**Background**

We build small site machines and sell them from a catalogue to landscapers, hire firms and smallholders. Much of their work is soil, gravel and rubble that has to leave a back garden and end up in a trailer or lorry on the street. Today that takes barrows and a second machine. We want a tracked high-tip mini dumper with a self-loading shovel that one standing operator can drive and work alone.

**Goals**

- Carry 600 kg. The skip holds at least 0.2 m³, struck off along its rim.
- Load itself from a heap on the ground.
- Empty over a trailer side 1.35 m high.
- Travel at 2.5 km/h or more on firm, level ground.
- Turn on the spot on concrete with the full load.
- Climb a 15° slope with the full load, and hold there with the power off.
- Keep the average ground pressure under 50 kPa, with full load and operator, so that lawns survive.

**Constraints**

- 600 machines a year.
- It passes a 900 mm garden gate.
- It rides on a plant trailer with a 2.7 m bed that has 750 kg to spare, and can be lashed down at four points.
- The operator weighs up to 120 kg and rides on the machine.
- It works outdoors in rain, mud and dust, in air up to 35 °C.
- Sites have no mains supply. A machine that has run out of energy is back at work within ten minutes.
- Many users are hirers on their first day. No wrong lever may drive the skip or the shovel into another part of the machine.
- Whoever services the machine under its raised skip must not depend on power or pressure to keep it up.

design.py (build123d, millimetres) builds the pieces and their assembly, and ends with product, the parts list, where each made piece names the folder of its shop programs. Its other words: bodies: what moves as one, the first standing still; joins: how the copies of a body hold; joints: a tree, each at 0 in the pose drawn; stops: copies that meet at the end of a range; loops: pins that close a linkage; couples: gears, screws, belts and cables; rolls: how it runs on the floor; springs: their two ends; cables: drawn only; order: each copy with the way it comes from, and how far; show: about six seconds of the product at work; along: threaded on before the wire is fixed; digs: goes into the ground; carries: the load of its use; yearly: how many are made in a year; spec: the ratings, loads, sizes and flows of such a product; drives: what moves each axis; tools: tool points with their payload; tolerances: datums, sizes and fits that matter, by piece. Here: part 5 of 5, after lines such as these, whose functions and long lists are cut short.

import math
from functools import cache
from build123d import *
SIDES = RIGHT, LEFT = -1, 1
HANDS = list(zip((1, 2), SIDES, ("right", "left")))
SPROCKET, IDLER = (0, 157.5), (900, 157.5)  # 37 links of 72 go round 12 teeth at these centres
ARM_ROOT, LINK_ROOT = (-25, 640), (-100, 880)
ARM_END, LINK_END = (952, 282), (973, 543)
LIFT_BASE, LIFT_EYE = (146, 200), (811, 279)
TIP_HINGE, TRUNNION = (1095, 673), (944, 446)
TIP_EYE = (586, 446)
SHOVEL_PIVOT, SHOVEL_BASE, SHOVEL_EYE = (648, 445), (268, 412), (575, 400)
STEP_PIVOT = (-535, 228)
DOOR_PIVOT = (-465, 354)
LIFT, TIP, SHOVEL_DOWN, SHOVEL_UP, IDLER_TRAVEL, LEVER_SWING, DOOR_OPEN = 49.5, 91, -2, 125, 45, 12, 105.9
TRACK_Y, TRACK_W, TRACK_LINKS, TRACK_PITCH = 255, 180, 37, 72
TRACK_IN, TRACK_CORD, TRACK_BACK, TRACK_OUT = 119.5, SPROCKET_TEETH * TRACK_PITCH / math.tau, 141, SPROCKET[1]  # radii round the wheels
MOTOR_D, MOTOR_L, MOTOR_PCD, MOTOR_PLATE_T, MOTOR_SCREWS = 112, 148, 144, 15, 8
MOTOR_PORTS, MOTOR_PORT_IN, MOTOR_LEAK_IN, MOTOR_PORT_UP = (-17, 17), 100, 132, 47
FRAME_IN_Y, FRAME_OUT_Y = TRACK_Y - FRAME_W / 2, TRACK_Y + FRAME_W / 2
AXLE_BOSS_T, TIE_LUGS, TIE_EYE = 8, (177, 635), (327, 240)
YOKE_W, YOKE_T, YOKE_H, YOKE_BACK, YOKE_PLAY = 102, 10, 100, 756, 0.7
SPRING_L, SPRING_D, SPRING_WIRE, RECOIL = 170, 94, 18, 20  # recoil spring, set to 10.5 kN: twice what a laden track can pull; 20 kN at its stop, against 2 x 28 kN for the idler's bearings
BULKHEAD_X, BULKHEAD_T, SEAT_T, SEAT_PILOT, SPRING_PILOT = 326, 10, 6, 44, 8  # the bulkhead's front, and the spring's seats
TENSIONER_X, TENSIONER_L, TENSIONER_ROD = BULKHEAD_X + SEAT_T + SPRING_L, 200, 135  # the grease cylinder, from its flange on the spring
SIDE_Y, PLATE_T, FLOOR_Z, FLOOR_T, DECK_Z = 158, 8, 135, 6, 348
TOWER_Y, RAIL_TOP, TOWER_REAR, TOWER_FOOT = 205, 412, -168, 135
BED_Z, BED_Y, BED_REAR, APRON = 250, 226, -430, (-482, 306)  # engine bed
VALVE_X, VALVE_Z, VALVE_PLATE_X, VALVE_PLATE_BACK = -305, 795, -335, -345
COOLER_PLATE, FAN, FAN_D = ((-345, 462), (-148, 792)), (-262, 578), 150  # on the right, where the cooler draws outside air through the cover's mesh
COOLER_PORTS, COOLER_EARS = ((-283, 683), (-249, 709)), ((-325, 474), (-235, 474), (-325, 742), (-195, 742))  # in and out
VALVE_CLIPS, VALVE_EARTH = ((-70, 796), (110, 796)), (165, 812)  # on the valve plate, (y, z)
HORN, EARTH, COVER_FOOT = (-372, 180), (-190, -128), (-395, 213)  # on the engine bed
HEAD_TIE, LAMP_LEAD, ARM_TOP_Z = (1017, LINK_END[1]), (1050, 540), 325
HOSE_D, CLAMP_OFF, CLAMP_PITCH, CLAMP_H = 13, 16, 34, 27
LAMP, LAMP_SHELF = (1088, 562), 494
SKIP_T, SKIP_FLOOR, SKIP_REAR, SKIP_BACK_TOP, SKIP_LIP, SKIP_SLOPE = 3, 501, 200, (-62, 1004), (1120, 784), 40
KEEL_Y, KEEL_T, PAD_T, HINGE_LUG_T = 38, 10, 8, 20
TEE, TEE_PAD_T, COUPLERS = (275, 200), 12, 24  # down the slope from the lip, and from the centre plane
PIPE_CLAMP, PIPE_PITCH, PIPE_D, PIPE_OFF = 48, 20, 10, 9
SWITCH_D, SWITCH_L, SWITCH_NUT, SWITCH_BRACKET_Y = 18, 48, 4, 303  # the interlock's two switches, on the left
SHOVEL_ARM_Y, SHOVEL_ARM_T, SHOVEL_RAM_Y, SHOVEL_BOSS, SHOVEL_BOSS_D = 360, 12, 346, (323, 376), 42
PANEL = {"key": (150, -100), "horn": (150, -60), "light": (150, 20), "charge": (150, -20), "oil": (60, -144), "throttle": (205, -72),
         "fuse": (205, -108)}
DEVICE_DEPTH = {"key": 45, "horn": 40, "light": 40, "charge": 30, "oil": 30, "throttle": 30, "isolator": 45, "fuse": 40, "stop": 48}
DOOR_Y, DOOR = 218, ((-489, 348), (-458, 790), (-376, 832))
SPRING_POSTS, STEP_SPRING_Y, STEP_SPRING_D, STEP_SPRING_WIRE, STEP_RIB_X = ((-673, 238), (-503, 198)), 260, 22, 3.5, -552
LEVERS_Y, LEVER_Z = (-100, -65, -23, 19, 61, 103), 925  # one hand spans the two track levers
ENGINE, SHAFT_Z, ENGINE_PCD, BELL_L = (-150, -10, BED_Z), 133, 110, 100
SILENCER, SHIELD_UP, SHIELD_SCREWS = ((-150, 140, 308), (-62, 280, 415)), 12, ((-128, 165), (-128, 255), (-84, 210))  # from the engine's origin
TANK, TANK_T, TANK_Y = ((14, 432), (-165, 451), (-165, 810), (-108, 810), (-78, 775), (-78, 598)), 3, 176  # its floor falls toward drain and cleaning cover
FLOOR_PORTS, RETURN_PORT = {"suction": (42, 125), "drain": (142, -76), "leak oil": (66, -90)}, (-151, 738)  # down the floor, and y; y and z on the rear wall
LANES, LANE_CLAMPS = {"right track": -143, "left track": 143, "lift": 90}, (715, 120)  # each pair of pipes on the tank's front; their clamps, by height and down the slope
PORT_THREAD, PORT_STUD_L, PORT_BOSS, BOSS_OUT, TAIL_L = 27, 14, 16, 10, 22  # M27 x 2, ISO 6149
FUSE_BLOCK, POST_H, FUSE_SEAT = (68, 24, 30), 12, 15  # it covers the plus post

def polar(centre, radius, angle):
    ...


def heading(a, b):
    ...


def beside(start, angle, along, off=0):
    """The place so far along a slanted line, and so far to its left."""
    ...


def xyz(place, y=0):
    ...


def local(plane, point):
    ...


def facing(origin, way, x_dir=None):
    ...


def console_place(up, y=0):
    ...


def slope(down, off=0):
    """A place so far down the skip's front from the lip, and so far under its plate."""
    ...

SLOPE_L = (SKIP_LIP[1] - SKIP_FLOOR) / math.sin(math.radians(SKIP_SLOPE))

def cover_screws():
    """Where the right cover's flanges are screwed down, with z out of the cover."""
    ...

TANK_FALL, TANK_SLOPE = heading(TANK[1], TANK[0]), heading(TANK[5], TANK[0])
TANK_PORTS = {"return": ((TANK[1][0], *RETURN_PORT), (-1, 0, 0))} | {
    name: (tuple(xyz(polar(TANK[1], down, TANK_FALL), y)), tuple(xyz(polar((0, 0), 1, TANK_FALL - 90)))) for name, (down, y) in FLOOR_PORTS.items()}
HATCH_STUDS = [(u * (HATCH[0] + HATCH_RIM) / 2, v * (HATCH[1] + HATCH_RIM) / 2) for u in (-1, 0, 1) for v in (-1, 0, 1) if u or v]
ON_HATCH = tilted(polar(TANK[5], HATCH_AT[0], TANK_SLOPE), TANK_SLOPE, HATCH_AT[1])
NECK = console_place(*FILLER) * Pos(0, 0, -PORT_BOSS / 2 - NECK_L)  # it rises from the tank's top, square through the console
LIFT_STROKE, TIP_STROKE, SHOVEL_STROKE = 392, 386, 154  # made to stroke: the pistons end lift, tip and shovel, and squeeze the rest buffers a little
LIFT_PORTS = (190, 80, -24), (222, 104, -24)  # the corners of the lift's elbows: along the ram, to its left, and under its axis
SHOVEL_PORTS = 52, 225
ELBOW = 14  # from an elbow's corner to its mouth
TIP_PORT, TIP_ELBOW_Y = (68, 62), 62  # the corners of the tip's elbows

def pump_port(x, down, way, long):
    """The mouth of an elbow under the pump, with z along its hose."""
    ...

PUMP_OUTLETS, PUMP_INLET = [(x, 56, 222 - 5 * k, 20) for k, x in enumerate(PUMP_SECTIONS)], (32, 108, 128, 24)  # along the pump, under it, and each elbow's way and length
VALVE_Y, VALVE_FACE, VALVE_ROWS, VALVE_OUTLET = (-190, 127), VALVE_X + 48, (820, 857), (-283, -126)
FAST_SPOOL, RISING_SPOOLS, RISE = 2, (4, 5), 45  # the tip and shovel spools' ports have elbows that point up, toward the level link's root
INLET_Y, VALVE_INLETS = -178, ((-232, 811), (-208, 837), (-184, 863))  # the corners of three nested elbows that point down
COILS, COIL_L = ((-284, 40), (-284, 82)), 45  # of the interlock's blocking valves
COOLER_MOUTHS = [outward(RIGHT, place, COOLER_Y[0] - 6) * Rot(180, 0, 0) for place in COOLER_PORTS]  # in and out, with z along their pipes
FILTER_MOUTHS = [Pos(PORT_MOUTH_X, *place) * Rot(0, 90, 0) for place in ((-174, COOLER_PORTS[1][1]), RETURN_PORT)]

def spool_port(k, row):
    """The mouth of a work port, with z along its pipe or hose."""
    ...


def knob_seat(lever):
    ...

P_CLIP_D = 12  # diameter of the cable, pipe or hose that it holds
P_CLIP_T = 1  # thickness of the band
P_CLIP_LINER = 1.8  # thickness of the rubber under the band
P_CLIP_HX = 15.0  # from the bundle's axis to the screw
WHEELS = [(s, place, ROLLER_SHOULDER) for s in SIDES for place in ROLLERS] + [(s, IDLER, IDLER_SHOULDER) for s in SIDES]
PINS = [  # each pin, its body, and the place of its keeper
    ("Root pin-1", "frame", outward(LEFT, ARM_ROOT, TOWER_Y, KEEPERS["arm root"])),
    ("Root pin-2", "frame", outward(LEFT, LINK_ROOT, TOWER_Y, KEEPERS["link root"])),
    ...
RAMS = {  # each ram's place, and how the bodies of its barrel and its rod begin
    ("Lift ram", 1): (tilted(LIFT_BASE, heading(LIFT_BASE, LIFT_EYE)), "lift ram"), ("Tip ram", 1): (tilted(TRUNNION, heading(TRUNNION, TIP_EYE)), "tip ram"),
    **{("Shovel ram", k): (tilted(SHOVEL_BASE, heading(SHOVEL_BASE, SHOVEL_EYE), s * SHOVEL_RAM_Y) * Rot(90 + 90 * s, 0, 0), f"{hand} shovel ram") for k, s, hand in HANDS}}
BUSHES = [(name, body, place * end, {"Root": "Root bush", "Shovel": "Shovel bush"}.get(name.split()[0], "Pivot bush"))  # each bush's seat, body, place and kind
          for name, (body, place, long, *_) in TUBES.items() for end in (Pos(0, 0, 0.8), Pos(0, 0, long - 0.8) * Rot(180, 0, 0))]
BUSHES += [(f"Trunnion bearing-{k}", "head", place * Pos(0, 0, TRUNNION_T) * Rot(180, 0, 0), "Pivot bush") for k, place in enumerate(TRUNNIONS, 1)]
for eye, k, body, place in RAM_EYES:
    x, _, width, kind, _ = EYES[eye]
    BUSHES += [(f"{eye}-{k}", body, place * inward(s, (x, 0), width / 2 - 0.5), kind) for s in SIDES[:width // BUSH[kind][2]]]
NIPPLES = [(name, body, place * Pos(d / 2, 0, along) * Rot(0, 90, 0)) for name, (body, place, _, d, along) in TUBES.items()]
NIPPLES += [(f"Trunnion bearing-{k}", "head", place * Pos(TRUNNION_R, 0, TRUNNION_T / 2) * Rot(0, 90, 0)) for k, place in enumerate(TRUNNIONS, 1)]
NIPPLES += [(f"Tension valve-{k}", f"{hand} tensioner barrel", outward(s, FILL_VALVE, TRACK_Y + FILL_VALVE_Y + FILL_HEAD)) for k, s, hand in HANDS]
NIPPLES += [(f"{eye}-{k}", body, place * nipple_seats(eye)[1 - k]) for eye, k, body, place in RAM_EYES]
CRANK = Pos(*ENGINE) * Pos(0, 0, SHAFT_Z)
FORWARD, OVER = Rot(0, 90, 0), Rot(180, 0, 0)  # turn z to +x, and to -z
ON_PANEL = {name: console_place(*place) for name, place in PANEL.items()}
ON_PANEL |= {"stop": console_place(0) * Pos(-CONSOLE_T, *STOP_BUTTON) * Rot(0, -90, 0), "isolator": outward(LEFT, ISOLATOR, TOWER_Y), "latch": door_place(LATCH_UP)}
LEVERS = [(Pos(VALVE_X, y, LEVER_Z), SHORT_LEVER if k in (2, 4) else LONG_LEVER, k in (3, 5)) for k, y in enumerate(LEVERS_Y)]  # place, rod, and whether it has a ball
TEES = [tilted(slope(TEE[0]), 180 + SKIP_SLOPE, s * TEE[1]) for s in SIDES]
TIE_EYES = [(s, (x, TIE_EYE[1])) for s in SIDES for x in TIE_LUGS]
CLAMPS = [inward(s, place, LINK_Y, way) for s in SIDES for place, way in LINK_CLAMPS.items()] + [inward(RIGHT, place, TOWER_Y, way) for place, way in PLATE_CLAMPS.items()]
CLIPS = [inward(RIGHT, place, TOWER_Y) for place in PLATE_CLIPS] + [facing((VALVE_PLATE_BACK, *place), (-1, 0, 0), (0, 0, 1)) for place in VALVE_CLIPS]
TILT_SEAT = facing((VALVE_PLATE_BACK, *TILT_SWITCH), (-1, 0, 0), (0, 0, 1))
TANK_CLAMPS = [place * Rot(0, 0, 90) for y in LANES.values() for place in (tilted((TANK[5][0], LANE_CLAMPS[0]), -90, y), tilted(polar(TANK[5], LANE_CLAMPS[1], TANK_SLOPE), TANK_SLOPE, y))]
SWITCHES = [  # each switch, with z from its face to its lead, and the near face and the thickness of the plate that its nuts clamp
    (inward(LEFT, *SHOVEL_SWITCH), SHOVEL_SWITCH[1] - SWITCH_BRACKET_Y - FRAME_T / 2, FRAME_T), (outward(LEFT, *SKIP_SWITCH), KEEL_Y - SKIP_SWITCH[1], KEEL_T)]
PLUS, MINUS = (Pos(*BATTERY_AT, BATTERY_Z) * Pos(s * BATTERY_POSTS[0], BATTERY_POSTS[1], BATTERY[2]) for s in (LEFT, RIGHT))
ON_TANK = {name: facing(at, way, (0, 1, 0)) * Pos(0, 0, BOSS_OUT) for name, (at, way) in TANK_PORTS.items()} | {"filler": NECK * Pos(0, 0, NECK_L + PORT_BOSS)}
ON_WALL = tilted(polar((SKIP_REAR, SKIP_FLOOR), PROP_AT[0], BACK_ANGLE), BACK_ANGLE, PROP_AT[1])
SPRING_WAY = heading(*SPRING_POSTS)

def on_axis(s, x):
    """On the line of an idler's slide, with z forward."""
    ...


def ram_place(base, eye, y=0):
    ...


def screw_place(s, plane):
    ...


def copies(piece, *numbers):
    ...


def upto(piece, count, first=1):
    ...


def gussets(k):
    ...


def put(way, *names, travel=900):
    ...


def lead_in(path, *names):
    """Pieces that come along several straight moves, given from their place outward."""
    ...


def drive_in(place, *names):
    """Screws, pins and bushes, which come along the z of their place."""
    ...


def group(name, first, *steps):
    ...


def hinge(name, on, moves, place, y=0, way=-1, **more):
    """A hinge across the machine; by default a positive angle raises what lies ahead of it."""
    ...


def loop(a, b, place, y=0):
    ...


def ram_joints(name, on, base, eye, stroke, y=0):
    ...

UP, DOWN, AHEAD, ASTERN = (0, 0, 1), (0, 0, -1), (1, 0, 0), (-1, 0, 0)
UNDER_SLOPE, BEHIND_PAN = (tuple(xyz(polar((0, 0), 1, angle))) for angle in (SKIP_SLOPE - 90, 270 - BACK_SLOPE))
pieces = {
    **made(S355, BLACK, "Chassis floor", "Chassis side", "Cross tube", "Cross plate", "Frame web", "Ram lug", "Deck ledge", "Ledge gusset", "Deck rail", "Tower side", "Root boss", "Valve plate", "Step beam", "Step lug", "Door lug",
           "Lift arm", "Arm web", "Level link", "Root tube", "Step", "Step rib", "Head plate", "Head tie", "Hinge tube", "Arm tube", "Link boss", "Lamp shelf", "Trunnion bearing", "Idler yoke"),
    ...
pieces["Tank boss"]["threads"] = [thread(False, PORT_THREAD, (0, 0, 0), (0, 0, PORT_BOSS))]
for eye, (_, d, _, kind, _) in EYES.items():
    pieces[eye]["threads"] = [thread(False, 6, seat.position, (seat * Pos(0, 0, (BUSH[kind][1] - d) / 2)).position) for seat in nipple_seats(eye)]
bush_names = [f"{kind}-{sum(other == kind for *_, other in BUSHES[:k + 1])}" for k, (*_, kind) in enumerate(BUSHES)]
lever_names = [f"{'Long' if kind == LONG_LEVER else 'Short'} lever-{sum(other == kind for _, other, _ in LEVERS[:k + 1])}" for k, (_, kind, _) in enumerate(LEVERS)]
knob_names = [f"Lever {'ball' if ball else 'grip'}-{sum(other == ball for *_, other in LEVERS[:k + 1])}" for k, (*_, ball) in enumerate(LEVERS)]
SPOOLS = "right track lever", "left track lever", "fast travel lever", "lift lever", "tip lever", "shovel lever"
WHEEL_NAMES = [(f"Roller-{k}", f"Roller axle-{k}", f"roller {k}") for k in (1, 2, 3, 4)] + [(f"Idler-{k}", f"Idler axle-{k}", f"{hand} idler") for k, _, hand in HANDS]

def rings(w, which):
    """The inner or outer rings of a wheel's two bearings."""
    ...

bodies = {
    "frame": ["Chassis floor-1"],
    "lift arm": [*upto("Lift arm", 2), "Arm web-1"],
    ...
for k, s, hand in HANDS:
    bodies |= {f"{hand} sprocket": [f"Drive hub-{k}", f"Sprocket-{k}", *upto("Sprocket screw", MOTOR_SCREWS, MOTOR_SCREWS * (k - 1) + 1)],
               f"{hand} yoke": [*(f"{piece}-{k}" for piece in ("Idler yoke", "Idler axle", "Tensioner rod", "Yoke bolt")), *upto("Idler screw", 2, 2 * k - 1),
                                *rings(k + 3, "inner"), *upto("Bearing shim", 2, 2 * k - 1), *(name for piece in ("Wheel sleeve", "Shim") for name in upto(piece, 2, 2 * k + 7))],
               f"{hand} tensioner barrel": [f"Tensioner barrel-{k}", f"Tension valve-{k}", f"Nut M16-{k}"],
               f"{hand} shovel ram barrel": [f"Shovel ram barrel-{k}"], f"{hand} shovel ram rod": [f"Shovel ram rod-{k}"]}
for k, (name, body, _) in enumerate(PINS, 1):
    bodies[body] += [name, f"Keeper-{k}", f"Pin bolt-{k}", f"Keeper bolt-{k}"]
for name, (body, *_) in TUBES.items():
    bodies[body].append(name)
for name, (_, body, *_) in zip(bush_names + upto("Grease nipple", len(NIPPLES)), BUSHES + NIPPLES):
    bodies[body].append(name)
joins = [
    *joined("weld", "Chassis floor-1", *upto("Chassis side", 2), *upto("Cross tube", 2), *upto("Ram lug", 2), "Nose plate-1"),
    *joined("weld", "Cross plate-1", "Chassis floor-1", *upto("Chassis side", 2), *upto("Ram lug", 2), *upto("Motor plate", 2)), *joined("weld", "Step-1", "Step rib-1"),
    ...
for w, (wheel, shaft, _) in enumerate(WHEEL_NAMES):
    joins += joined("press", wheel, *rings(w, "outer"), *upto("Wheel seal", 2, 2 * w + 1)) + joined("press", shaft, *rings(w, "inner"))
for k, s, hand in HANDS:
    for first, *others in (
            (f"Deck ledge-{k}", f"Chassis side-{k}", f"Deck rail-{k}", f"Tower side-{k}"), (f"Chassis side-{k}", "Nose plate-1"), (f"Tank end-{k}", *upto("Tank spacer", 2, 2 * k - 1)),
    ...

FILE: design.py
joints = [
    hinge("lift", "frame", "lift arm", ARM_ROOT, range=[0, LIFT]),
    hinge("link", "frame", "level link", LINK_ROOT),
    hinge("level", "lift arm", "head", ARM_END),
    hinge("tip", "head", "skip", TIP_HINGE, way=1, range=[0, TIP], after={"shovel": SHOVEL_UP}),  # at any height; the interlock blocks it until the shovel is up, and keeps the shovel up until the skip is down
    hinge("shovel", "skip", "shovel", SHOVEL_PIVOT, range=[SHOVEL_DOWN, SHOVEL_UP]),
    *ram_joints("lift ram", "frame", LIFT_BASE, LIFT_EYE, LIFT_STROKE), *ram_joints("tip ram", "head", TRUNNION, TIP_EYE, TIP_STROKE),
    hinge("step", "frame", "step", STEP_PIVOT, way=1, range=[0, 90]),
    hinge("door", "frame", "door", DOOR_PIVOT, range=[0, DOOR_OPEN], after={"latch": 90}, holds_by=["Friction washer-1", "Door lug-1"]),
    {"name": "latch", "type": "hinge", "on": "door", "moves": "latch", "at": list(ON_PANEL["latch"].position), "axis": list(Plane(ON_PANEL["latch"]).z_dir), "holds_by": ["Latch housing-1", "Latch spindle-1"]},
    hinge("throttle", "frame", "throttle", local(Plane.XZ, (ON_PANEL["throttle"] * Pos(0, 0, 18)).position), PANEL["throttle"][1], range=[-25, 25], holds_by=["Throttle housing-1", "Throttle lever-1"]),
    {"name": "engine", "type": "hinge", "on": "frame", "moves": "crankshaft", "at": list(CRANK.position), "axis": [1, 0, 0]},
    *(hinge(name, "frame", name, (VALVE_X, LEVER_Z), y, 1, range=[0 if k == FAST_SPOOL else -LEVER_SWING, LEVER_SWING], holds_by=["Valve bank-1", lever])
      for k, (name, y, lever) in enumerate(zip(SPOOLS, LEVERS_Y, lever_names))),  # a detent keeps fast travel off or on; the other spools' springs centre them
    *({"name": f"shackle {k}", "type": "hinge", "on": "frame", "moves": f"shackle {k}", "at": list(xyz(place, s * TIE_EYE[0])), "axis": [1, 0, 0], "slack": True} for k, (s, place) in enumerate(TIE_EYES, 1)),
    *(hinge(body, "frame", body, place, s * TRACK_Y, 1) for (s, place, _), (*_, body) in zip(WHEELS[:4], WHEEL_NAMES))]
loops = [loop("level link", "head", LINK_END), loop("lift ram rod", "lift arm", LIFT_EYE), loop("tip ram rod", "skip", TIP_EYE)]
couples = []
stops = [{"joint": joint, "at": at, "between": between} for joint, at, *between in (
    ("lift", 0, "Skip rib-1", "Rest buffer-1"), ("lift", LIFT, "Lift ram rod-1", "Lift ram barrel-1"), ("tip", 0, "Skip rib-3", "Rest buffer-2"), ("tip", TIP, "Tip ram rod-1", "Tip ram barrel-1"),
    *((f"{hand} tension", -IDLER_TRAVEL, f"Tensioner rod-{k}", f"Tensioner barrel-{k}") for k, _, hand in HANDS), ("shovel", SHOVEL_UP, "Shovel ram rod-1", "Shovel ram barrel-1"), ("step", 0, "Step-1", "Step beam-1"), ("step", 90, "Tread-1", "Step beam-1"),
    ("door", DOOR_OPEN, "Service door-1", "Tread-1"),
    *((f"{hand} recoil", at, f"{moving}-{k}", f"{fixed}-{k}") for k, _, hand in HANDS for at, moving, fixed in ((0, "Nut M16", "Seat pilot"), (-RECOIL, "Tensioner barrel", "Recoil stop"))))]
springs = [{"copy": "Step spring-1", "from": ["step", list(xyz(polar(SPRING_POSTS[0], 5, SPRING_WAY), -STEP_SPRING_Y))], "to": ["frame", list(xyz(polar(SPRING_POSTS[1], -5, SPRING_WAY), -STEP_SPRING_Y))]}]
# Of the 150 bar, lines and valves take 12; with the rest a motor at 440 cm3 gives 830 N m after its losses. A laden turn on concrete takes up to 730.
# The lift ram pushes with 28 kN at its 90 bar; the rated load takes 59 bar, and a stall brings the arm to 260 MPa. Tip and shovel rams push with 29 and 2 x 19 kN.
#   Rated is that on the shortest lever, peak on the longest.
# Speeds are at 9 L/min, the tracks' at the 13.5 of fast travel. Springs apply the tracks' brakes whenever the oil pressure falls; holding and check valves lock the oil in the rams.
drives = [{"joint": "lift", "by": ["Lift ram barrel-1", "Lift ram rod-1"], "rated": 10800, "peak": 12600, "speed": 6, "brake": True},
          {"joint": "tip", "by": ["Tip ram barrel-1", "Tip ram rod-1"], "rated": 4700, "peak": 7200, "speed": 18, "brake": True},
          {"joint": "shovel", "by": ["Shovel ram barrel-1", "Shovel ram rod-1"], "rated": 1200, "peak": 2900, "speed": 25, "brake": True},
          {"joint": "engine", "by": ["Engine-1", "Crankshaft-1"], "rated": 24, "peak": 27, "speed": 18000}]
for k, s, hand in HANDS:
    joints += [hinge(f"{hand} track", "frame", f"{hand} sprocket", SPROCKET, s * TRACK_Y, 1),
               {"name": f"{hand} recoil", "type": "slide", "on": "frame", "moves": f"{hand} tensioner barrel", "at": list(on_axis(s, TENSIONER_X).position), "axis": [1, 0, 0], "range": [-RECOIL, 0]},
               {"name": f"{hand} tension", "type": "slide", "on": f"{hand} tensioner barrel", "moves": f"{hand} yoke", "at": list(on_axis(s, YOKE_BACK).position), "axis": [1, 0, 0],
                "range": [-IDLER_TRAVEL, 0], "holds_by": [f"Tensioner barrel-{k}", f"Tensioner rod-{k}"]},  # a new track ends it; 25 mm more are left for wear
               hinge(f"{hand} idler", f"{hand} yoke", f"{hand} idler", IDLER, s * TRACK_Y, 1),
               *ram_joints(f"{hand} shovel ram", "skip", SHOVEL_BASE, SHOVEL_EYE, SHOVEL_STROKE, s * SHOVEL_RAM_Y)]
    loops.append(loop(f"{hand} shovel ram rod", "shovel", SHOVEL_EYE, s * SHOVEL_RAM_Y))
    couples.append({"follows": f"{hand} idler", "drive": f"{hand} track", "between": [f"Idler-{k}", f"Sprocket-{k}"], "belt": f"Rubber track-{k}"})
    springs.append({"copy": f"Recoil spring-{k}", "from": ["frame", list(on_axis(s, BULKHEAD_X + SEAT_T).position)], "to": [f"{hand} tensioner barrel", list(on_axis(s, TENSIONER_X).position)]})
    drives.append({"joint": f"{hand} track", "by": [f"Track motor-{k}", f"Drive hub-{k}"], "rated": 830, "peak": 900, "speed": 345, "brake": True})


# Order of assembly. Each weldment is bored and coated before anything is screwed or pressed to it

def side(s):
    return 0, s, 0


def keep(name, *then):
    """A pin's keeper and two bolts. Where room is short, they come a little way along the pin and then aside."""
    k, place = next((k, place) for k, (pin, _, place) in enumerate(PINS, 1) if pin == name)
    return lead_in([Plane(place).z_dir * (25 if then else 450), *then], f"Keeper-{k}", f"Pin bolt-{k}", f"Keeper bolt-{k}")


def pin_up(name, way=RIGHT):
    return put(side(way), name) + keep(name)


def bushed(*tubes):
    """Presses the bushes into these tubes, and screws in their nipples."""
    return [step for name, (tube, _, place, _) in zip(bush_names, BUSHES) if tube in tubes for step in drive_in(place * OVER, name)] \
        + [step for k, (tube, _, place) in enumerate(NIPPLES, 1) if tube in tubes for step in drive_in(place, f"Grease nipple-{k}")]

def wheel_set(w):
    wheel, shaft, body = WHEEL_NAMES[w]
    steps = put(side(LEFT), shaft)
    for n, (e, *bearing) in enumerate(zip(SIDES, rings(w, "inner"), rings(w, "outer")), 2 * w + 1):
        steps += put(side(e), f"Bearing shim-{n - 8}") if w >= 4 else []
        steps += [{"put": bearing, "from": side(e), "travel": 60}] + put(side(e), f"Wheel sleeve-{n}", f"Wheel seal-{n}")
    return group(body, wheel, steps)


def ram_set(name, k):
    """A ram with the bushes and nipples of its eyes."""
    ends = [f"{name} {end}-{k}" for end in ("barrel", "rod")]
    return group(RAMS[name, k][1], ends, bushed(*ends))


def on_panel(*names):
    """Devices go in from the front, their nuts from behind."""
    steps = []
    for key, device in names:
        place = ON_PANEL[key]
        steps += [{"put": device, "from": tuple(Plane(place).z_dir), "travel": 60}] + drive_in(place * OVER, f"Panel nut-{list(ON_PANEL).index(key) + 1}")
    return steps


order = [{"put": ["Chassis floor-1"]}, *put(ASTERN, "Cross plate-1"), *put(UP, *upto("Ram lug", 2)), *put(DOWN, *upto("Cross tube", 2))]
order += [step for k, s, _ in HANDS for step in put(UP, f"Chassis side-{k}", f"Frame web-{k}")]
order += put(AHEAD, "Nose plate-1", "Nose rim-1") + put(ASTERN, "Step beam-1") + put(UP, "Engine bed-1", *upto("Door lug", 2), *upto("Deck ledge", 2))
for k, s, hand in HANDS:
    order += put(side(s), *gussets(k))
    order += group(f"{hand} tower side", f"Tower side-{k}", put(side(-s), *upto("Root boss", 2, 2 * k - 1)), put(side(s), *upto("Cover tab", 4, 4 * k - 3)))
    order += group(f"{hand} track frame", f"{hand.title()} track frame-1", put(side(-s), f"Inner frame plate-{k}"), put(DOWN, f"Tension bulkhead-{k}", *upto("Yoke rail", 2, 2 * k - 1), f"Yoke bed-{k}"),
                   put(ASTERN, f"Frame end-{k}", f"Frame end-{k + 2}"), put(UP, f"Track slide-{k}"), put(side(-s), f"Motor plate-{k}"), put(side(s), *upto("Motor rib", 2, 2 * k - 1)),
                   put(side(RIGHT), *copies("Axle boss", 4 * k - 3, 4 * k - 1)), put(side(LEFT), *copies("Axle boss", 4 * k - 2, 4 * k)), put(side(s), *upto("Tie lug", 2, 2 * k - 1)))
    order += put(side(s), f"@{hand} tower side", f"Deck rail-{k}", f"Step lug-{k}", f"@{hand} track frame")
order += put(ASTERN, "Valve plate-1", "Door strike-1") + put(side(RIGHT), "Cooler plate-1")
order += put(side(LEFT), *upto("Hose clamp", 2, 7), *upto("Clamp bolt", 2, 7), travel=45)
for k, place in enumerate(CLIPS, 1):
    order += [{"put": [f"P-clip band-{k}", f"P-clip liner-{k}"], "from": list(Plane(place).z_dir), "travel": 60}] + drive_in(place, f"Cover screw-{19 + k}")
order += ram_set("Lift ram", 1) + put(UP, "@lift ram") + pin_up("Lift base pin-1") + [step for k, s, _ in HANDS for step in put(side(s), f"Side bolt-{k}")]
order += on_panel(("isolator", ["Isolator-1"]))
for k, s, hand in HANDS:  # running gear
    order += [{"put": [f"Track motor-{k}", f"Drive hub-{k}"], "from": side(s), "travel": 300}]
    order += lead_in([(0, -s * FRAME_IN_Y, 0), (0, 0, -300)], *upto("Motor screw", MOTOR_SCREWS, MOTOR_SCREWS * (k - 1) + 1))
    order += put(side(s), f"Sprocket-{k}", *upto("Sprocket screw", MOTOR_SCREWS, MOTOR_SCREWS * (k - 1) + 1))
    order += wheel_set(k + 3) + group(f"{hand} seat", f"Spring seat-{k}", put(AHEAD, f"Recoil stop-{k}"), put(ASTERN, f"Seat pilot-{k}"))
    order += group(f"{hand} yoke", [f"Tensioner barrel-{k}", f"Tensioner rod-{k}"], put(ASTERN, f"Recoil spring-{k}", f"@{hand} seat", f"Nut M16-{k}"), put(AHEAD, f"Idler yoke-{k}", f"Yoke bolt-{k}", f"@{hand} idler"),
                   put(UP, *upto("Shim", 2, 2 * k + 7)), put(side(RIGHT), f"Idler screw-{2 * k - 1}"), put(side(LEFT), f"Idler screw-{2 * k}"))  # a press sets the spring while its nut goes on
    order += put(AHEAD, f"@{hand} yoke") + put(side(s), f"Tension valve-{k}") + bushed(f"Tension valve-{k}")
    for w in (2 * k - 2, 2 * k - 1):
        order += wheel_set(w) + put(DOWN, f"@roller {w + 1}", *upto("Shim", 2, 2 * w + 1))
        order += [step for n, e in enumerate(SIDES, 2 * w + 1) for step in put(side(e), f"Washer M12-{n}", f"Roller screw-{n}", travel=40)]
    order += [step for n in (2 * k - 1, 2 * k) for step in put(side(s), f"Shackle-{n}") + put(AHEAD, f"Shackle pin-{n}", travel=40)]
order += group("power pack", ["Engine-1", "Engine cowl-1", "Fuel tank-1", "Crankshaft-1"], put(UP, "Shaft key-1"),
               [{"put": ["Engine coupling hub-1"], "from": AHEAD, "travel": 100}], put(side(LEFT), "Set screw-1", travel=40), put(AHEAD, "Coupling spider-1", "Bell housing-1", *upto("Bell screw", 4), "Pump coupling hub-1"),
               [{"put": ["Gear pump-1", "Pump shaft-1"], "from": AHEAD, "travel": 300}], put(AHEAD, *upto("Screw M6", 4)), put(UP, "Heat shield-1", *upto("Shield screw", len(SHIELD_SCREWS))))
order += lead_in([(0, 0, 64), (-900, 0, 0)], "@power pack") + put(DOWN, *upto("Engine bolt", 4)) + put(UP, "Earth bolt-1", travel=20) + put(DOWN, "Nut M8-3")
ON_SLOPE, INTO_TANK = Plane(ON_HATCH).z_dir, -Plane(ON_TANK["suction"]).z_dir
order += group("oil tank", "Tank shell-1", *(drive_in(ON_TANK[name], f"Tank boss-{k}") for k, name in enumerate(TANK_PORTS, 1)),
               put(AHEAD, "Return elbow-1", "Drop pipe-1", "Tank baffle-1"), put(UP, "Tank front-1"), drive_in(NECK, "Filler neck-1", "Tank boss-5"), put(side(RIGHT), "Tank end-1"), put(side(LEFT), "Tank end-2"),
               *(put(side(s), *upto("Tank spacer", 2, 2 * k - 1)) for k, s, _ in HANDS), put(ON_SLOPE, *upto("Cover stud", len(HATCH_STUDS))), *(drive_in(place, f"Clamp stud-{k}") for k, place in enumerate(TANK_CLAMPS, 1)),
               put(ASTERN, "Return tail-1"), put(-INTO_TANK, "Suction tail-1", "Drain plug-1", "Leak oil tail-1"),  # the tank is flushed and wiped through its opening before the strainer goes in
               lead_in([INTO_TANK * 26, (0, -FLOOR_PORTS["suction"][1] - 11, 0), xyz(polar((0, 0), 400, TANK_FALL))], "Suction strainer-1"),
               put(ON_SLOPE, "Cover gasket-1", "Cleaning cover-1", *upto("Stud nut", len(HATCH_STUDS))),
               *(drive_in(place, f"Pipe clamp-{k + 1}", f"Stud nut-{len(HATCH_STUDS) + k}") for k, place in enumerate(TANK_CLAMPS, 1)))
order += put(AHEAD, "@oil tank", *upto("Shim", 4, 13)) + [step for k, s, _ in HANDS for step in put(side(s), *upto("Bolt M8", 2, 2 * k - 1))]
order += [{"put": ["Valve bank-1", *lever_names], "from": UP, "travel": 400}] + put(ASTERN, *upto("Bolt M8", 4, 5))
order += put(AHEAD, "Earth bolt-2", travel=40) + put(side(RIGHT), "Oil cooler-1", *upto("Cover screw", 4, 16))
order += put(ASTERN, "Filter head-1", *upto("Hanger bolt", 2)) + lead_in([(0, 0, -20), (-300, 0, 0)], "Filter can-1")
order += put(ASTERN, "Tilt switch-1", *upto("Cover screw", 2, 24))
order += group("battery", "Battery-1", put(UP, "Fuse block-1", "Terminal screw-1"))
order += put(side(RIGHT), "Battery pad-1", "@battery") + lead_in([(0, 0, 32), (0, -300, 0)], "Battery strap-1", *upto("Cover screw", 2, 13))
order += lead_in([(0, 0, 20), (0, 300, 0)], "Horn-1") + put(DOWN, "Nut M8-1")
order += [step for k, s, _ in HANDS for step in put(UP, f"Rest bracket-{k}", f"Rest buffer-{k}") + put(side(s), *upto("Rest bolt", 2, 2 * k - 1))]
order += group("head", "Hinge tube-1", put(side(RIGHT), "Head plate-1"), put(side(LEFT), "Head plate-2", "Arm tube-1", "Link boss-2"), put(side(RIGHT), "Link boss-1"), put(AHEAD, "Head tie-1", "Lamp shelf-1"), put(side(RIGHT), "Grommet-1", travel=20),
               bushed("Hinge tube-1", "Arm tube-1", "Link boss-1", "Link boss-2"), [{"put": ["Work lamp-1", "Lamp lens-1"], "path": [[0, 0, 15], [200, 0, 0]]}], put(DOWN, "Nut M8-2", travel=20),
               ram_set("Tip ram", 1), put(ASTERN, "@tip ram", travel=300),
               *(group(f"{hand} trunnion", f"Trunnion bearing-{k}", bushed(f"Trunnion bearing-{k}")) + put(side(s), f"@{hand} trunnion", *upto("Trunnion bolt", 2, 2 * k - 1), *upto("Dowel", 2, 2 * k - 1)) for k, s, hand in HANDS))
order += group("lift arm", "Root tube-1", put(side(RIGHT), "Lift arm-1"), put(side(LEFT), "Lift arm-2"), put(UP, "Arm web-1"), bushed("Root tube-1"), put(AHEAD, "@head"), pin_up("Arm pin-1"))
order += put((1, 0, 3), "@lift arm") + pin_up("Root pin-1", LEFT) + pin_up("Lift eye pin-1")
order += [{"put": [name], "in_place": "wound"} for name in upto("Rubber track", 2)]  # endless, and levered on with the idlers drawn back
order += group("level link", "Root tube-2", put(side(RIGHT), "Level link-1"), put(side(LEFT), "Level link-2"), bushed("Root tube-2"),
               *(put(side(-s), *upto("Hose clamp", 3, 3 * k - 2), *upto("Clamp bolt", 3, 3 * k - 2), travel=45) for k, s, _ in HANDS))
order += put(UP, "@level link") + pin_up("Root pin-2", LEFT) + pin_up("Link pin-1") + pin_up("Link pin-2", LEFT)
order += [step for k, s, _ in HANDS for step in lead_in([(0, -s * 25, 0), (0, 0, 300)], f"Pin cap-{k + 2}", f"Pin bolt-{len(PINS) + k + 2}")]
order += group("console", "Console-1", put(ASTERN, "Console back-1"), put(tuple(Plane(console_place(0)).z_dir), "Handrail-1"), put(DOWN, *upto("Handrail gusset", 2)),
               on_panel(("key", ["Key switch-1"]), ("stop", ["Emergency stop button-1"]), ("horn", ["Horn button-1"]), ("light", ["Light switch-1"]), ("charge", ["Warning lamp-1"]), ("oil", ["Warning lamp-2"]),
                        ("fuse", ["Fuse holder-1"]), ("throttle", ["Throttle housing-1", "Throttle lever-1"])))
order += lead_in([Plane(console_place(0)).z_dir * 35, (0, 0, 400)], "@console") + [step for k, s, _ in HANDS for step in put(side(s), *upto("Cover screw", 2, 2 * k + 7))]
order += put(tuple(Plane(NECK).z_dir), "Filler breather-1", travel=300)
order += [step for knob, (place, kind, _) in zip(knob_names, LEVERS) for step in drive_in(place * knob_seat(kind), knob)]
order += group("door", "Service door-1", on_panel(("latch", ["Latch housing-1", "Latch spindle-1"])), drive_in(ON_PANEL["latch"] * OVER, "Latch cam-1", "Cover screw-15", "Door buffer-1"))
order += lead_in([xyz(polar((0, 0), -16, heading(*DOOR[:2]))), (-400, 0, 0)], "@door")
for k, s, _ in HANDS:
    order += put(ASTERN, f"Friction washer-{k}", travel=100) + put(side(s), f"Disc spring-{k}", f"Pivot sleeve-{k}", f"Door pivot screw-{k}") + lead_in([(0, -s * 15, 0), (45, 0, 0), (0, s * 300, 0)], f"Door nut-{k}")
for k, s, hand in HANDS:
    order += group(f"{hand} cover", f"{hand.title()} cover-1", put(side(-s), f"Middle mesh-{k}", f"Front mesh-{k}", f"Lower mesh-{k}", f"Cover foot-{k}")) + put(side(s), f"@{hand} cover") + put(DOWN, f"Long cover screw-{k + 4}", travel=30)
    order += [step for n, plane in enumerate(cover_screws(), 4 * k - 3) for step in drive_in(screw_place(s, plane), f"Cover screw-{n}")]
order += group("step", "Step-1", put(DOWN, "Step rib-1"), put(UP, "Tread-1", *upto("Long cover screw", 4)), put(DOWN, *upto("Nut M6", 4))) + put(ASTERN, "@step")
order += [step for k, s, _ in HANDS for step in put(side(s), f"Pivot sleeve-{k + 2}", f"Step pivot screw-{k}") + put(side(-s), f"Step nut-{k}", travel=20)]
order += put(side(RIGHT), "Long spring post-1", "Short spring post-1") + put(side(LEFT), "Nut M8-4", travel=20) + put(DOWN, "Step spring-1")
order += group("skip", "Skip tub-1", put(DOWN, *upto("Keel", 2), *upto("Floor rail", 2), *upto("Skip rib", 4)), put(UNDER_SLOPE, *upto("Slope rail", 2), "Hinge pad-1", *upto("Hinge lug", 2), *upto("Tee pad", 2)),
               put(AHEAD, "Lip bar-1"), drive_in(ON_WALL, "Prop hook-1", "Prop post-1"), put(UP, "Lip doubler-1", "Right skip side-1", "Left skip side-1"),
               *(put(side(-s), f"Rim tube-{k}", f"Rim strip-{k}", travel=300) for k, s, _ in HANDS), put(UP, "Spill guard-1"),
               put(DOWN, *upto("Pivot lug", 4), *upto("Anchor fin", 2), "Switch bracket-1"), *(put(side(s), f"Base lug-{k}", f"Ram bracket-{k}", f"Bracket web-{k}", f"Bracket gusset-{k}", f"Shovel stop-{k}") for k, s, _ in HANDS),
               put(UNDER_SLOPE, *upto("Pipe tee", 2), *upto("Tee bolt", 2), "Pipe clamp-1", "Screw M6-5"), lead_in([Plane(ON_WALL).x_dir * 40, Plane(ON_WALL).z_dir * 200], "Service prop-1"), put(side(RIGHT), "Prop pin-1"),
               *(drive_in(place, f"Proximity switch-{k}", f"Switch nut-{2 * k}") + put(-Plane(place).z_dir, f"Switch nut-{2 * k - 1}", travel=20) for k, (place, *_) in enumerate(SWITCHES, 1)))
order += put(UP, "@skip") + pin_up("Hinge pin-1") + put(side(RIGHT), "Tip eye pin-1") + keep("Tip eye pin-1", (0, -170, 0), (0, 0, -40), (0, -300, 0))
order += group("shovel arms", "Shovel tube-1", put(tuple(-Vector(BEHIND_PAN)), *upto("Shovel mount", 2)), put(BEHIND_PAN, *upto("Mount gusset", 4)),
               *(put(side(s), f"Shovel arm-{k}", f"Arm doubler-{k}", f"Shovel boss-{k}") + put(side(-s), f"Arm cheek-{k}", travel=60) for k, s, _ in HANDS), bushed("Shovel boss-1", "Shovel boss-2"))
order += put(AHEAD, "@shovel arms")
for k, s, hand in HANDS:
    order += put(side(s), f"Shovel pin-{k}") + keep(f"Shovel pin-{k}", (0, 0, -70), (-200, 0, 0), (0, s * 300, 0)) + put(side(s), f"Pin cap-{k}", f"Pin bolt-{len(PINS) + k}")
    order += ram_set("Shovel ram", k) + lead_in([(0, 0, -55), (0, s * 300, 0)], f"@{hand} shovel ram") + pin_up(f"Ram base pin-{k}", s) + pin_up(f"Ram eye pin-{k}", s)
order += group("shovel", "Shovel pan-1", put(DOWN, "Cutting edge-1"), put(BEHIND_PAN, *upto("Shovel pad", 2)), put(UP, "Right shovel cheek-1", "Left shovel cheek-1"))
order += put(-Vector(BEHIND_PAN), "@shovel") + put(BEHIND_PAN, *upto("Washer M12", 4, 9), *upto("Shovel bolt", 4), travel=25)


# Hoses and wiring

HOSE_END = 48
LINES = {  # outside diameter, finish, bend radius as laid, and the diameter and length of the fitting at each end, behind which the line stays straight
    "hose": (HOSE_D, "black rubber", 75, 20, HOSE_END),  # DN6, ISO 11237 R17, 210 bar, least radius 50
    "thin hose": (PIPE_D, "black rubber", 45, 14, 34),  # DN5, SAE 100R7, 210 bar, least radius 25
    "pipe": (PIPE_D, "zinc steel", 30, 20, 16),  # 10 x 1.5, EN 10305-4, with cutting rings to ISO 8434-1
    "return pipe": (15, "zinc steel", 40, 27, 20),  # 15 x 1.5
    "suction hose": (28, "black rubber", 125, 31, 12),  # DN19, SAE 100R4 with a wire helix, least radius 65, clipped on its tails
    "return hose": (20, "black rubber", 90, 23, 12),  # DN13, SAE 100R6, clipped
    "leak oil hose": (PIPE_D, "black rubber", 65, 13, 12)}  # DN6, SAE 100R6, clipped
GUARD_D, LOOM_D, BATTERY_LEAD_D = 19, HOSE_D, 9


def laid(radius, body, *points):
    """A run on one body. Its corners are rounded to the radius, as far as there is room."""
    corners = [Vector(p) for p in points]
    ways = [(b - a).normalized() for a, b in zip(corners, corners[1:])]
    wanted = [0] + [radius * math.tan(math.radians(u.get_angle(v) / 2)) for u, v in zip(ways, ways[1:])] + [0]
    room = [min(1, ((b - a).length - 2) / (wanted[k] + wanted[k + 1] + 1e-9)) for k, (a, b) in enumerate(zip(corners, corners[1:]))]
    through = [(corners[0], ways[0])]
    for k, p in enumerate(corners[1:-1], 1):
        back = max(wanted[k] * min(room[k - 1], room[k]), 0.9)
        through += [(p - ways[k - 1] * back, ways[k - 1]), (p + ways[k] * back, ways[k])]
    return [[body, list(p), list(way)] for p, way in through + [(corners[-1], ways[-1])]]


def route(d, finish, *runs, radius=None):
    """A line or lead, as runs of a body and its corners. From one run to the next it flexes freely."""
    return {"d": d, "finish": finish, "through": [point for run in runs for point in laid(radius or 3.5 * d, *run)]}


def line(kind, *runs):
    """A hose or pipe, and its two end fittings."""
    d, finish, radius, collar, long = LINES[kind]
    whole = route(d, finish, *runs, radius=radius)
    return [whole, *(route(collar, "zinc steel", [body, p, Vector(p) + Vector(way) * s * long]) for s, (body, p, way) in ((1, whole["through"][0]), (-1, whole["through"][-1])))]


def leaving(mouth, straight):
    """A port's mouth, and the first corner so far in front of it."""
    return mouth.position, (mouth * Pos(0, 0, straight)).position


def entering(mouth, straight):
    return leaving(mouth, straight)[::-1]


def passing(body, place, y, angle):
    """A short run that leads a loop through a place, so far up from forward."""
    return [body, xyz(polar(place, -4, angle), y), xyz(place, y)]


def in_clamp(clamp, lane, before, after):
    """The corners so far before and after a hose clamp, in one of its two lanes."""
    return [(clamp * Pos(along, lane * CLAMP_PITCH / 2, CLAMP_OFF)).position for along in (-before, after)]


def in_clips(first, last, before, after):
    """The corners so far before and after two P-clips that stand in line."""
    a, b = ((clip * Pos(-P_CLIP_HX, 0, P_CLIP_D / 2 + P_CLIP_LINER + P_CLIP_T)).position for clip in (first, last))
    return a - (b - a).normalized() * before, b + (b - a).normalized() * after


def off_tank(k):
    """Where a pipe turns round a corner of the tank."""
    before, after = heading(TANK[k - 1], TANK[k]), heading(TANK[k], TANK[(k + 1) % len(TANK)])
    return polar(TANK[k], PIPE_OFF / math.cos(math.radians(before - after) / 2), (before + after) / 2 + 90)


def down_tank(top_y, y, start, end):
    """A pipe's corners over the tank's top from x = start, and down its front through the clamps, to so far down the slope."""
    top, shoulder, knee = (off_tank(k) for k in (3, 4, 5))
    jog = [(shoulder[0], y, LANE_CLAMPS[0] + 24)] if top_y != y else []
    return (start, top_y, top[1]), xyz(top, top_y), xyz(shoulder, top_y), *jog, xyz(knee, y), xyz(beside(TANK[5], TANK_SLOPE, end, PIPE_OFF), y)


def motor_port(s, k, inside=MOTOR_PORT_IN):
    return Pos(MOTOR_PORTS[k], s * (FRAME_IN_Y - inside), SPROCKET[1] + MOTOR_PORT_UP)


def along_link(s, lane, before, *more):
    """Through the three clamps of a level link's plate; lane 1 is the upper."""
    leg, _, last = CLAMPS[3:6] if s == LEFT else CLAMPS[:3]
    top, low = in_clamp(leg, lane * s, before, 0)
    level = in_clamp(last, lane * s, 0, 40)[1]
    return top, low + (low - top) * ((level.Z - low.Z) / (low.Z - top.Z)), level, *more


def terminal(name, down=0):
    """Under a device of the console."""
    return (ON_PANEL[name] * Pos(0, 0, -DEVICE_DEPTH[name] - down)).position


def jumper(a, b):
    low = max(DEVICE_DEPTH[a], DEVICE_DEPTH[b]) + 14
    return route(3, "red plastic", ["frame", terminal(a), terminal(a, low - DEVICE_DEPTH[a]), terminal(b, low - DEVICE_DEPTH[b]), terminal(b)])


def lead(d, finish, name, down, *corners, radius=None):
    """From a device of the console."""
    return route(d, finish, ["frame", terminal(name), terminal(name, down), *corners], radius=radius)


# Oil, 150 bar: tank, strainer, three pump sections of 9 L/min, valve bank, cooler, filter, tank. Two sections feed a track motor each, the third the
#   lift, tip and shovel spools. What these leave of it, the fast-travel spool adds to both motors: 2 km/h become 3.
#   A motor's own working pressure lifts its brake, opens its counterbalance valve and shifts it; the leak oil of both goes straight to the tank.
PUMP = CRANK * Pos(BELL_L, 0, 0)
TAILS = {name: place * Pos(0, 0, TAIL_L) for name, place in ON_TANK.items()}
PUMP_HOSES = (  # from the valve bank, behind and under the tank: straight, corner; clamp, lane, straights before and after it; two corners, straight
    (83, (-244, -175, 614), (CLAMPS[7], -1, 32, 21), (-222, -164, 419), (-119, -117, 420), 135),
    (56, (-210, -183, 707), (CLAMPS[6], 1, 4, 50), (-132, -128, 383), (-59, -83, 354), 74),
    (62, (-192, -190, 693), (CLAMPS[6], -1, 4, 47), (-108, -132, 362), (-92, -108, 335), 65))
TRACK_PIPES = {  # by spool and row: straight, and the corner where the left pair crosses behind the tank; its stretch on the tank; corner, and straight to the motor
    (0, 0): ((41,), (-128, 214), (1, -136, 391), 37), (0, 1): ((40,), (-128, 193), (30, -125, 386), 36),
    (1, 0): ((56, (-184, 8, 809)), (-179, 200), (15, 119, 383), 36), (1, 1): ((66, (-209, 69, 780)), (-181, 200), (15, 136, 381), 36)}
LIFT_PIPES = ((40, (-175, 41, 828)), (-128, 195), (31, 74, 356)), ((45,), (-139, 195), (23, 99, 373))  # likewise, to a union; from there a hose hangs in a bow beside the arm

cables = line("suction hose", ["frame", *leaving(TAILS["suction"], 143), *entering(PUMP * pump_port(*PUMP_INLET), 19)])
for (x, z), outlet, (down, above, clamp, *below, out) in zip(VALVE_INLETS, PUMP_OUTLETS[::-1], PUMP_HOSES):
    cables += line("hose", ["frame", *leaving(Pos(x, INLET_Y, z - ELBOW) * OVER, down), above, *in_clamp(*clamp), *below, *entering(PUMP * pump_port(*outlet), out)])
cables += line("return pipe", ["frame", (*VALVE_OUTLET, VALVE_Z - 10), (*VALVE_OUTLET, COOLER_PORTS[0][1]), COOLER_MOUTHS[0].position])
cables += line("return pipe", ["frame", COOLER_MOUTHS[1].position, xyz(COOLER_PORTS[1], FILTER_MOUTHS[0].position.Y), FILTER_MOUTHS[0].position])
cables += line("return hose", ["frame", FILTER_MOUTHS[1].position, TAILS["return"].position])
for (k, row), ((out, *behind), stretch, below, up) in TRACK_PIPES.items():
    y = LANES[f"{HANDS[k][2]} track"] + (row - 0.5) * PIPE_PITCH
    cables += line("pipe", ["frame", *leaving(spool_port(k, row), out), *behind, *down_tank(y, y, *stretch), below, *entering(motor_port(SIDES[k], row), up)])
for row, ((out, *behind), stretch, union) in enumerate(LIFT_PIPES):
    y = LANES["lift"] + (row - 0.5) * PIPE_PITCH
    pipe = [*leaving(spool_port(3, row), out), *behind, *down_tank(y - 14, y, *stretch), Vector(union)]  # on the top it keeps clear of the level link
    port = RAMS["Lift ram", 1][0] * facing(LIFT_PORTS[row], (-1, 0, 0)) * Pos(0, 0, ELBOW)
    cables += line("pipe", ["frame", *pipe]) + line("hose", ["frame", *leaving(facing(union, pipe[-1] - pipe[-2]), HOSE_END)], ["lift ram barrel", *entering(port, HOSE_END)])
cables += line("leak oil hose", ["frame", *(xyz(SPROCKET, s * (FRAME_IN_Y - MOTOR_L - 5)) for s in SIDES)])
cables += line("leak oil hose", ["frame", *leaving(TAILS["leak oil"], 45), (-75, -64, 323), *entering(motor_port(RIGHT, 0, MOTOR_LEAK_IN), 33)])
OVER_ROOT = {  # the tip and shovel hoses flex from their ports to a place over the level link's root; then a corner, and the straight before the first clamp
    (4, 0): ((-84, 18, 927), (-34, -14, 931), 160), (4, 1): ((-74, 64, 941), (-36, 66, 928), 152),
    (5, 0): ((-82, 41, 928), (-47, 16, 920), 20), (5, 1): ((-70, 92, 924), (-40, 84, 900), 118)}
LOOP_R, TRUNNION_LOOP = 65, ((-35, 76), (40, 66))  # each angle round the trunnion, and y
for row, (k, s, hand) in enumerate(HANDS):
    tip_hose, shovel_hose = (["frame", *leaving(spool_port(spool, row), HOSE_END)] for spool in RISING_SPOOLS)
    (*tip_over, tip_before), (*shovel_over, shovel_before) = (OVER_ROOT[spool, row] for spool in RISING_SPOOLS)
    port, tee = RAMS["Tip ram", 1][0] * Pos(xyz(TIP_PORT, s * TIP_ELBOW_Y)) * OVER * Pos(0, 0, ELBOW), TEES[row] * Pos(0, 0, TEE_PAD_T + 11)
    at_tee = lambda along, y: (tee * Pos(along, s * y, 0)).position
    # The tip hoses wind round the trunnions: lifting and tipping both unwind them
    cables += line("hose", tip_hose, ["level link", *tip_over, *along_link(s, 1, tip_before)],
                   *(passing("head", polar(TRUNNION, LOOP_R, angle), s * y, angle + 90) for angle, y in TRUNNION_LOOP), ["tip ram barrel", *entering(port, HOSE_END)])
    loop_runs = passing("head", (1104, 510), s * 112, 53), ["skip", at_tee(-120, -COUPLERS), at_tee(-70, -COUPLERS)]
    outboard = (830, s * 92, 374), (915, s * 109, 380), (935, s * 110, 387)
    cables += line("hose", shovel_hose, ["level link", *shovel_over, *along_link(s, -1, shovel_before, *outboard)], *loop_runs)
    cables.append(route(LINES["hose"][3], "zinc steel", ["level link", *(Vector(outboard[0]) * (1 - part) + Vector(outboard[1]) * part for part in (0.45, 0.95))]))  # the union where the loop is changed
    cables.append(route(GUARD_D, "black plastic", ["level link", *outboard[1:]], loop_runs[0], passing("skip", local(Plane.XZ, at_tee(-120, 0)), s * (TEE[1] - COUPLERS), 180 + SKIP_SLOPE)))  # the loop's spiral guard
    crossing = [xyz(slope(PIPE_CLAMP + s * PIPE_PITCH / 2, PAD_T + PIPE_OFF + hop), s * y) for y, hop in ((TEE[1] + COUPLERS, 18), (130, 0), (-TEE[1] - 48, 0))]  # one hops over the other
    for e, start in ((s, [at_tee(20, COUPLERS)]), (-s, [at_tee(-70, COUPLERS), *crossing])):
        y, lane, z = e * (TEE[1] + (COUPLERS if e == s else 48)), e * (205 + 20 * row), 450 - 12 * row
        port = (ram_place(SHOVEL_BASE, SHOVEL_EYE) * Pos(SHOVEL_PORTS[row], 0, 0)).position
        cables += line("thin hose", ["skip", *start, xyz(slope(SLOPE_L - 30, TEE_PAD_T + 11), y), (752, y, z if e == s else 450), (690, lane, z), (port.X + 130, lane, z)],
                       [f"{'right' if e == RIGHT else 'left'} shovel ram barrel", *(port + (0, e * (SHOVEL_RAM_Y - out), 0) for out in (72, 38))])

# 12 V from the battery, in 16 mm2: plus goes through the 150 A fuse on its post straight to the starter. Minus goes in conduit and clips to the isolator (100 A), and
#   through two earth bolts and the frame to the engine; with the isolator off, nothing has a way back to the battery. The engine's coil charges it with up to 18 A.
# 12 V behind the 30 A fuse on the post, the console's 20 A fuse and the key: starter solenoid 4 A, horn 3 A, work lamp 1.3 A, cooler fan 5 A, two blocking valves 1.5 A each,
#   charge and oil lamps. The shovel's switch and the tilt switch, in series, open the valve for raising the tip, the skip's switch that for lowering the shovel; a broken lead shuts them.
#   The key at stop, the stop button and the low-oil switch earth the ignition, which stops the pump and with it every drive, and the brakes go on.
STARTER, CARBURETTOR = Vector(ENGINE) + (-122, -119, 246), Vector(ENGINE) + (-227, 180, 290)
ISOLATOR_STUDS = [terminal("isolator", -8) + (s * 6, 0, -8) for s in SIDES]
FUSE_STUDS = [(PLUS * Pos(x, y, FUSE_BLOCK[2] - 12)).position for x, y in ((24 - FUSE_BLOCK[0], FUSE_BLOCK[1] / 2), (14 - FUSE_BLOCK[0], 0))]
SWITCH_ENDS = [place * Pos(0, 0, SWITCH_L) for place, *_ in SWITCHES]
COIL_ENDS = [Vector(*place, VALVE_Z - COIL_L) for place in COILS]
loom = ["frame", terminal("key"), terminal("key", 18), (-222, -120, 858), (-249, -129, 736), (-274, -167, 625), *in_clamp(CLAMPS[7], 1, 44, 50)]
cables += [
    route(P_CLIP_D, "black plastic", ["frame", (MINUS * Pos(0, 0, POST_H)).position, (MINUS * Pos(0, 0, 29)).position, (-345, -185, 467), *in_clips(*CLIPS[:2], 11, 117), (-327, -128, 758), *in_clips(*CLIPS[2:], 22, 22),
                                    (-355, 182, 733), ISOLATOR_STUDS[1] - (0, 0, 57), ISOLATOR_STUDS[1]], radius=36),
    route(BATTERY_LEAD_D, "black plastic", ["frame", ISOLATOR_STUDS[0], ISOLATOR_STUDS[0] + (-9, 0, -5), (VALVE_PLATE_X + 5.3, *VALVE_EARTH)]),
    route(BATTERY_LEAD_D, "black plastic", ["frame", (EARTH[0] - 7.5, EARTH[1], BED_Z + 5), (-262, EARTH[1], BED_Z + 5), (-262, EARTH[1], 320), (-262, ENGINE[1] - 100, 345)]),
    route(BATTERY_LEAD_D, "red plastic", ["frame", FUSE_STUDS[0], FUSE_STUDS[0] + (0, 44, 0), STARTER - (0, 37, 0), STARTER]),
    route(LOOM_D, "black plastic", [*loom, (-296, ENGINE[1] - 100, 425)], radius=40),  # the loom in its conduit, to the engine's plug; the fan's lead and the fused feed run in it
    route(4, "red plastic", [*loom[:-1], FUSE_STUDS[1] + (-40, 15, 20), FUSE_STUDS[1]], radius=40),
    route(5, "black plastic", [*loom[:-2], xyz(FAN, 30 - TOWER_Y), xyz(FAN, -TOWER_Y - FLOOR_T)], radius=40),
    lead(5, "black plastic", "horn", 8, (-243, -33, 821), (-257, -18, 772), (-433, 61, 662), (-442, 95, 559), (-415, 155, 369), (*HORN, 287), (*HORN, BED_Z + 30)),
    lead(5, "black plastic", "throttle", 13, (-189, -69, 817), (-238, -30, 772), (-313, 28, 724), (-406, 93, 676), CARBURETTOR + (-54, -13, 0), CARBURETTOR, radius=50),  # Bowden cable
    lead(3, "red plastic", "stop", 4, (-281, 125, 896), (-247, -14, 893), terminal("key", 14), terminal("key")),
    lead(3, "red plastic", "oil", 9, (-279, -142, 890), terminal("key", 14), terminal("key")),
    route(4, "red plastic", ["frame", terminal("light"), terminal("light", 7), (-232, 30, 870), (-256, 39, 734), COIL_ENDS[0] - (0, 0, 16), COIL_ENDS[0]]),
    route(4, "red plastic", ["frame", COIL_ENDS[0], *(end - (0, 0, 16) for end in COIL_ENDS), COIL_ENDS[1]]),
    route(4, "black plastic", ["frame", (TILT_SEAT * Pos(-16, -3, 6)).position, (-351, 152, 778), (-322, 150, 776), (-300, 120, 729), COIL_ENDS[0] - (0, 0, 21), COIL_ENDS[0]]),  # the tilt switch's
    route(6, "black plastic", ["frame", terminal("light"), terminal("light", 19), (-201, 26, 885)],  # the lamp's and the switches' leads are tied to the shovel hoses
          ["level link", (-118, 0, 915), (-68, -43, 923), *along_link(RIGHT, -2, 20, (830, -88, 358))],
          ["head", (1024, -80, 424), (1039, -78, 470), xyz(LAMP_LEAD, -76), xyz(LAMP_LEAD, -22), (LAMP[0] - 30, 0, LAMP[1] - 12)], radius=25),
    route(5, "black plastic", ["frame", COIL_ENDS[1], COIL_ENDS[1] - (0, 0, 20), (-282, 114, 721), (-227, 149, 840), (-197, 123, 862)],
          ["level link", (-103, 72, 924), (-79, 54, 933), *along_link(LEFT, -2, 80, (830, 88, 358), (915, 98, 368), (935, 100, 379))], passing("head", (1104, 510), 102, 53),
          ["skip", xyz(slope(TEE[0] - 120, TEE_PAD_T + 11), 160), xyz(slope(TEE[0] - 50, TEE_PAD_T + 11), 155), xyz(slope(SLOPE_L + 4, 12), 150), (725, 96, 452), *entering(SWITCH_ENDS[1], 17)]),
    route(5, "black plastic", ["skip", *leaving(SWITCH_ENDS[0], 110), (750, 125, 462), (725, 96, 452), *entering(SWITCH_ENDS[1], 17)]),
    *(jumper(a, b) for a, b in (("fuse", "key"), ("key", "horn"), ("horn", "charge"), ("charge", "light")))]


def scene(seconds, travel, shovel, lift, tip):
    turn = math.degrees(travel / TRACK_CORD)
    return {"move": {"roll": travel, "right track": turn, "left track": turn, "shovel": shovel, "lift": lift, "tip": tip}, "seconds": seconds}

product = {
    "name": "Tracked high-tip mini dumper with self-loading shovel",
    "yearly": 600,
    "pieces": pieces,
    "bodies": bodies,
    "joins": joins,
    "joints": joints,
    "loops": loops,
    "couples": couples,
    "drives": drives,
    "stops": stops,
    "springs": springs,
    "rolls": {"along": [1, 0, 0], "wheels": []},
    "digs": ["Cutting edge-1", "Shovel pan-1", "Right shovel cheek-1", "Left shovel cheek-1"],
    "tools": [{"on": "Skip tub-1", "at": [560, 0, SKIP_FLOOR + SKIP_T], "payload_kg": 600}],
    "carries": [{"on": ["Skip tub-1"], "newtons": 5900}, {"on": ["Tread-1"], "newtons": 1200}],
    "tolerances": {"together": [["Head plate", "Trunnion bearing"]]},
    "cables": cables,
    "order": order,
    "show": [scene(0.9, 400, 0, 0, 0), scene(1.2, 400, SHOVEL_UP, 0, 0), scene(1.1, 400, SHOVEL_UP, LIFT, 0), scene(1.2, 400, SHOVEL_UP, LIFT, TIP),
             scene(0.7, 400, SHOVEL_UP, LIFT, 0), scene(0.7, 400, SHOVEL_UP, 0, 0), scene(0.9, 0, 0, 0, 0)],
    "spec": {"size": [2415, None, 1115], "grams": 633000, "volts": 12, "use": "vehicle, outdoor",
             "flows": [{"of": "hydraulic oil", "bar": 0.3, "bore": 13,  # through the tank; the rest of the circuit is hoses and bought units
                        **{mouth: list((ON_TANK[port] * Pos(0, 0, TAIL_L - 2)).position) for mouth, port in (("in", "return"), ("out", "suction"))}}],
             "loads": [{"on": "Cutting edge-1", "newtons": 7000, "way": [-1, 0, 0]}]},  # the tracks push the shovel into a heap, and the ground holds it up
}
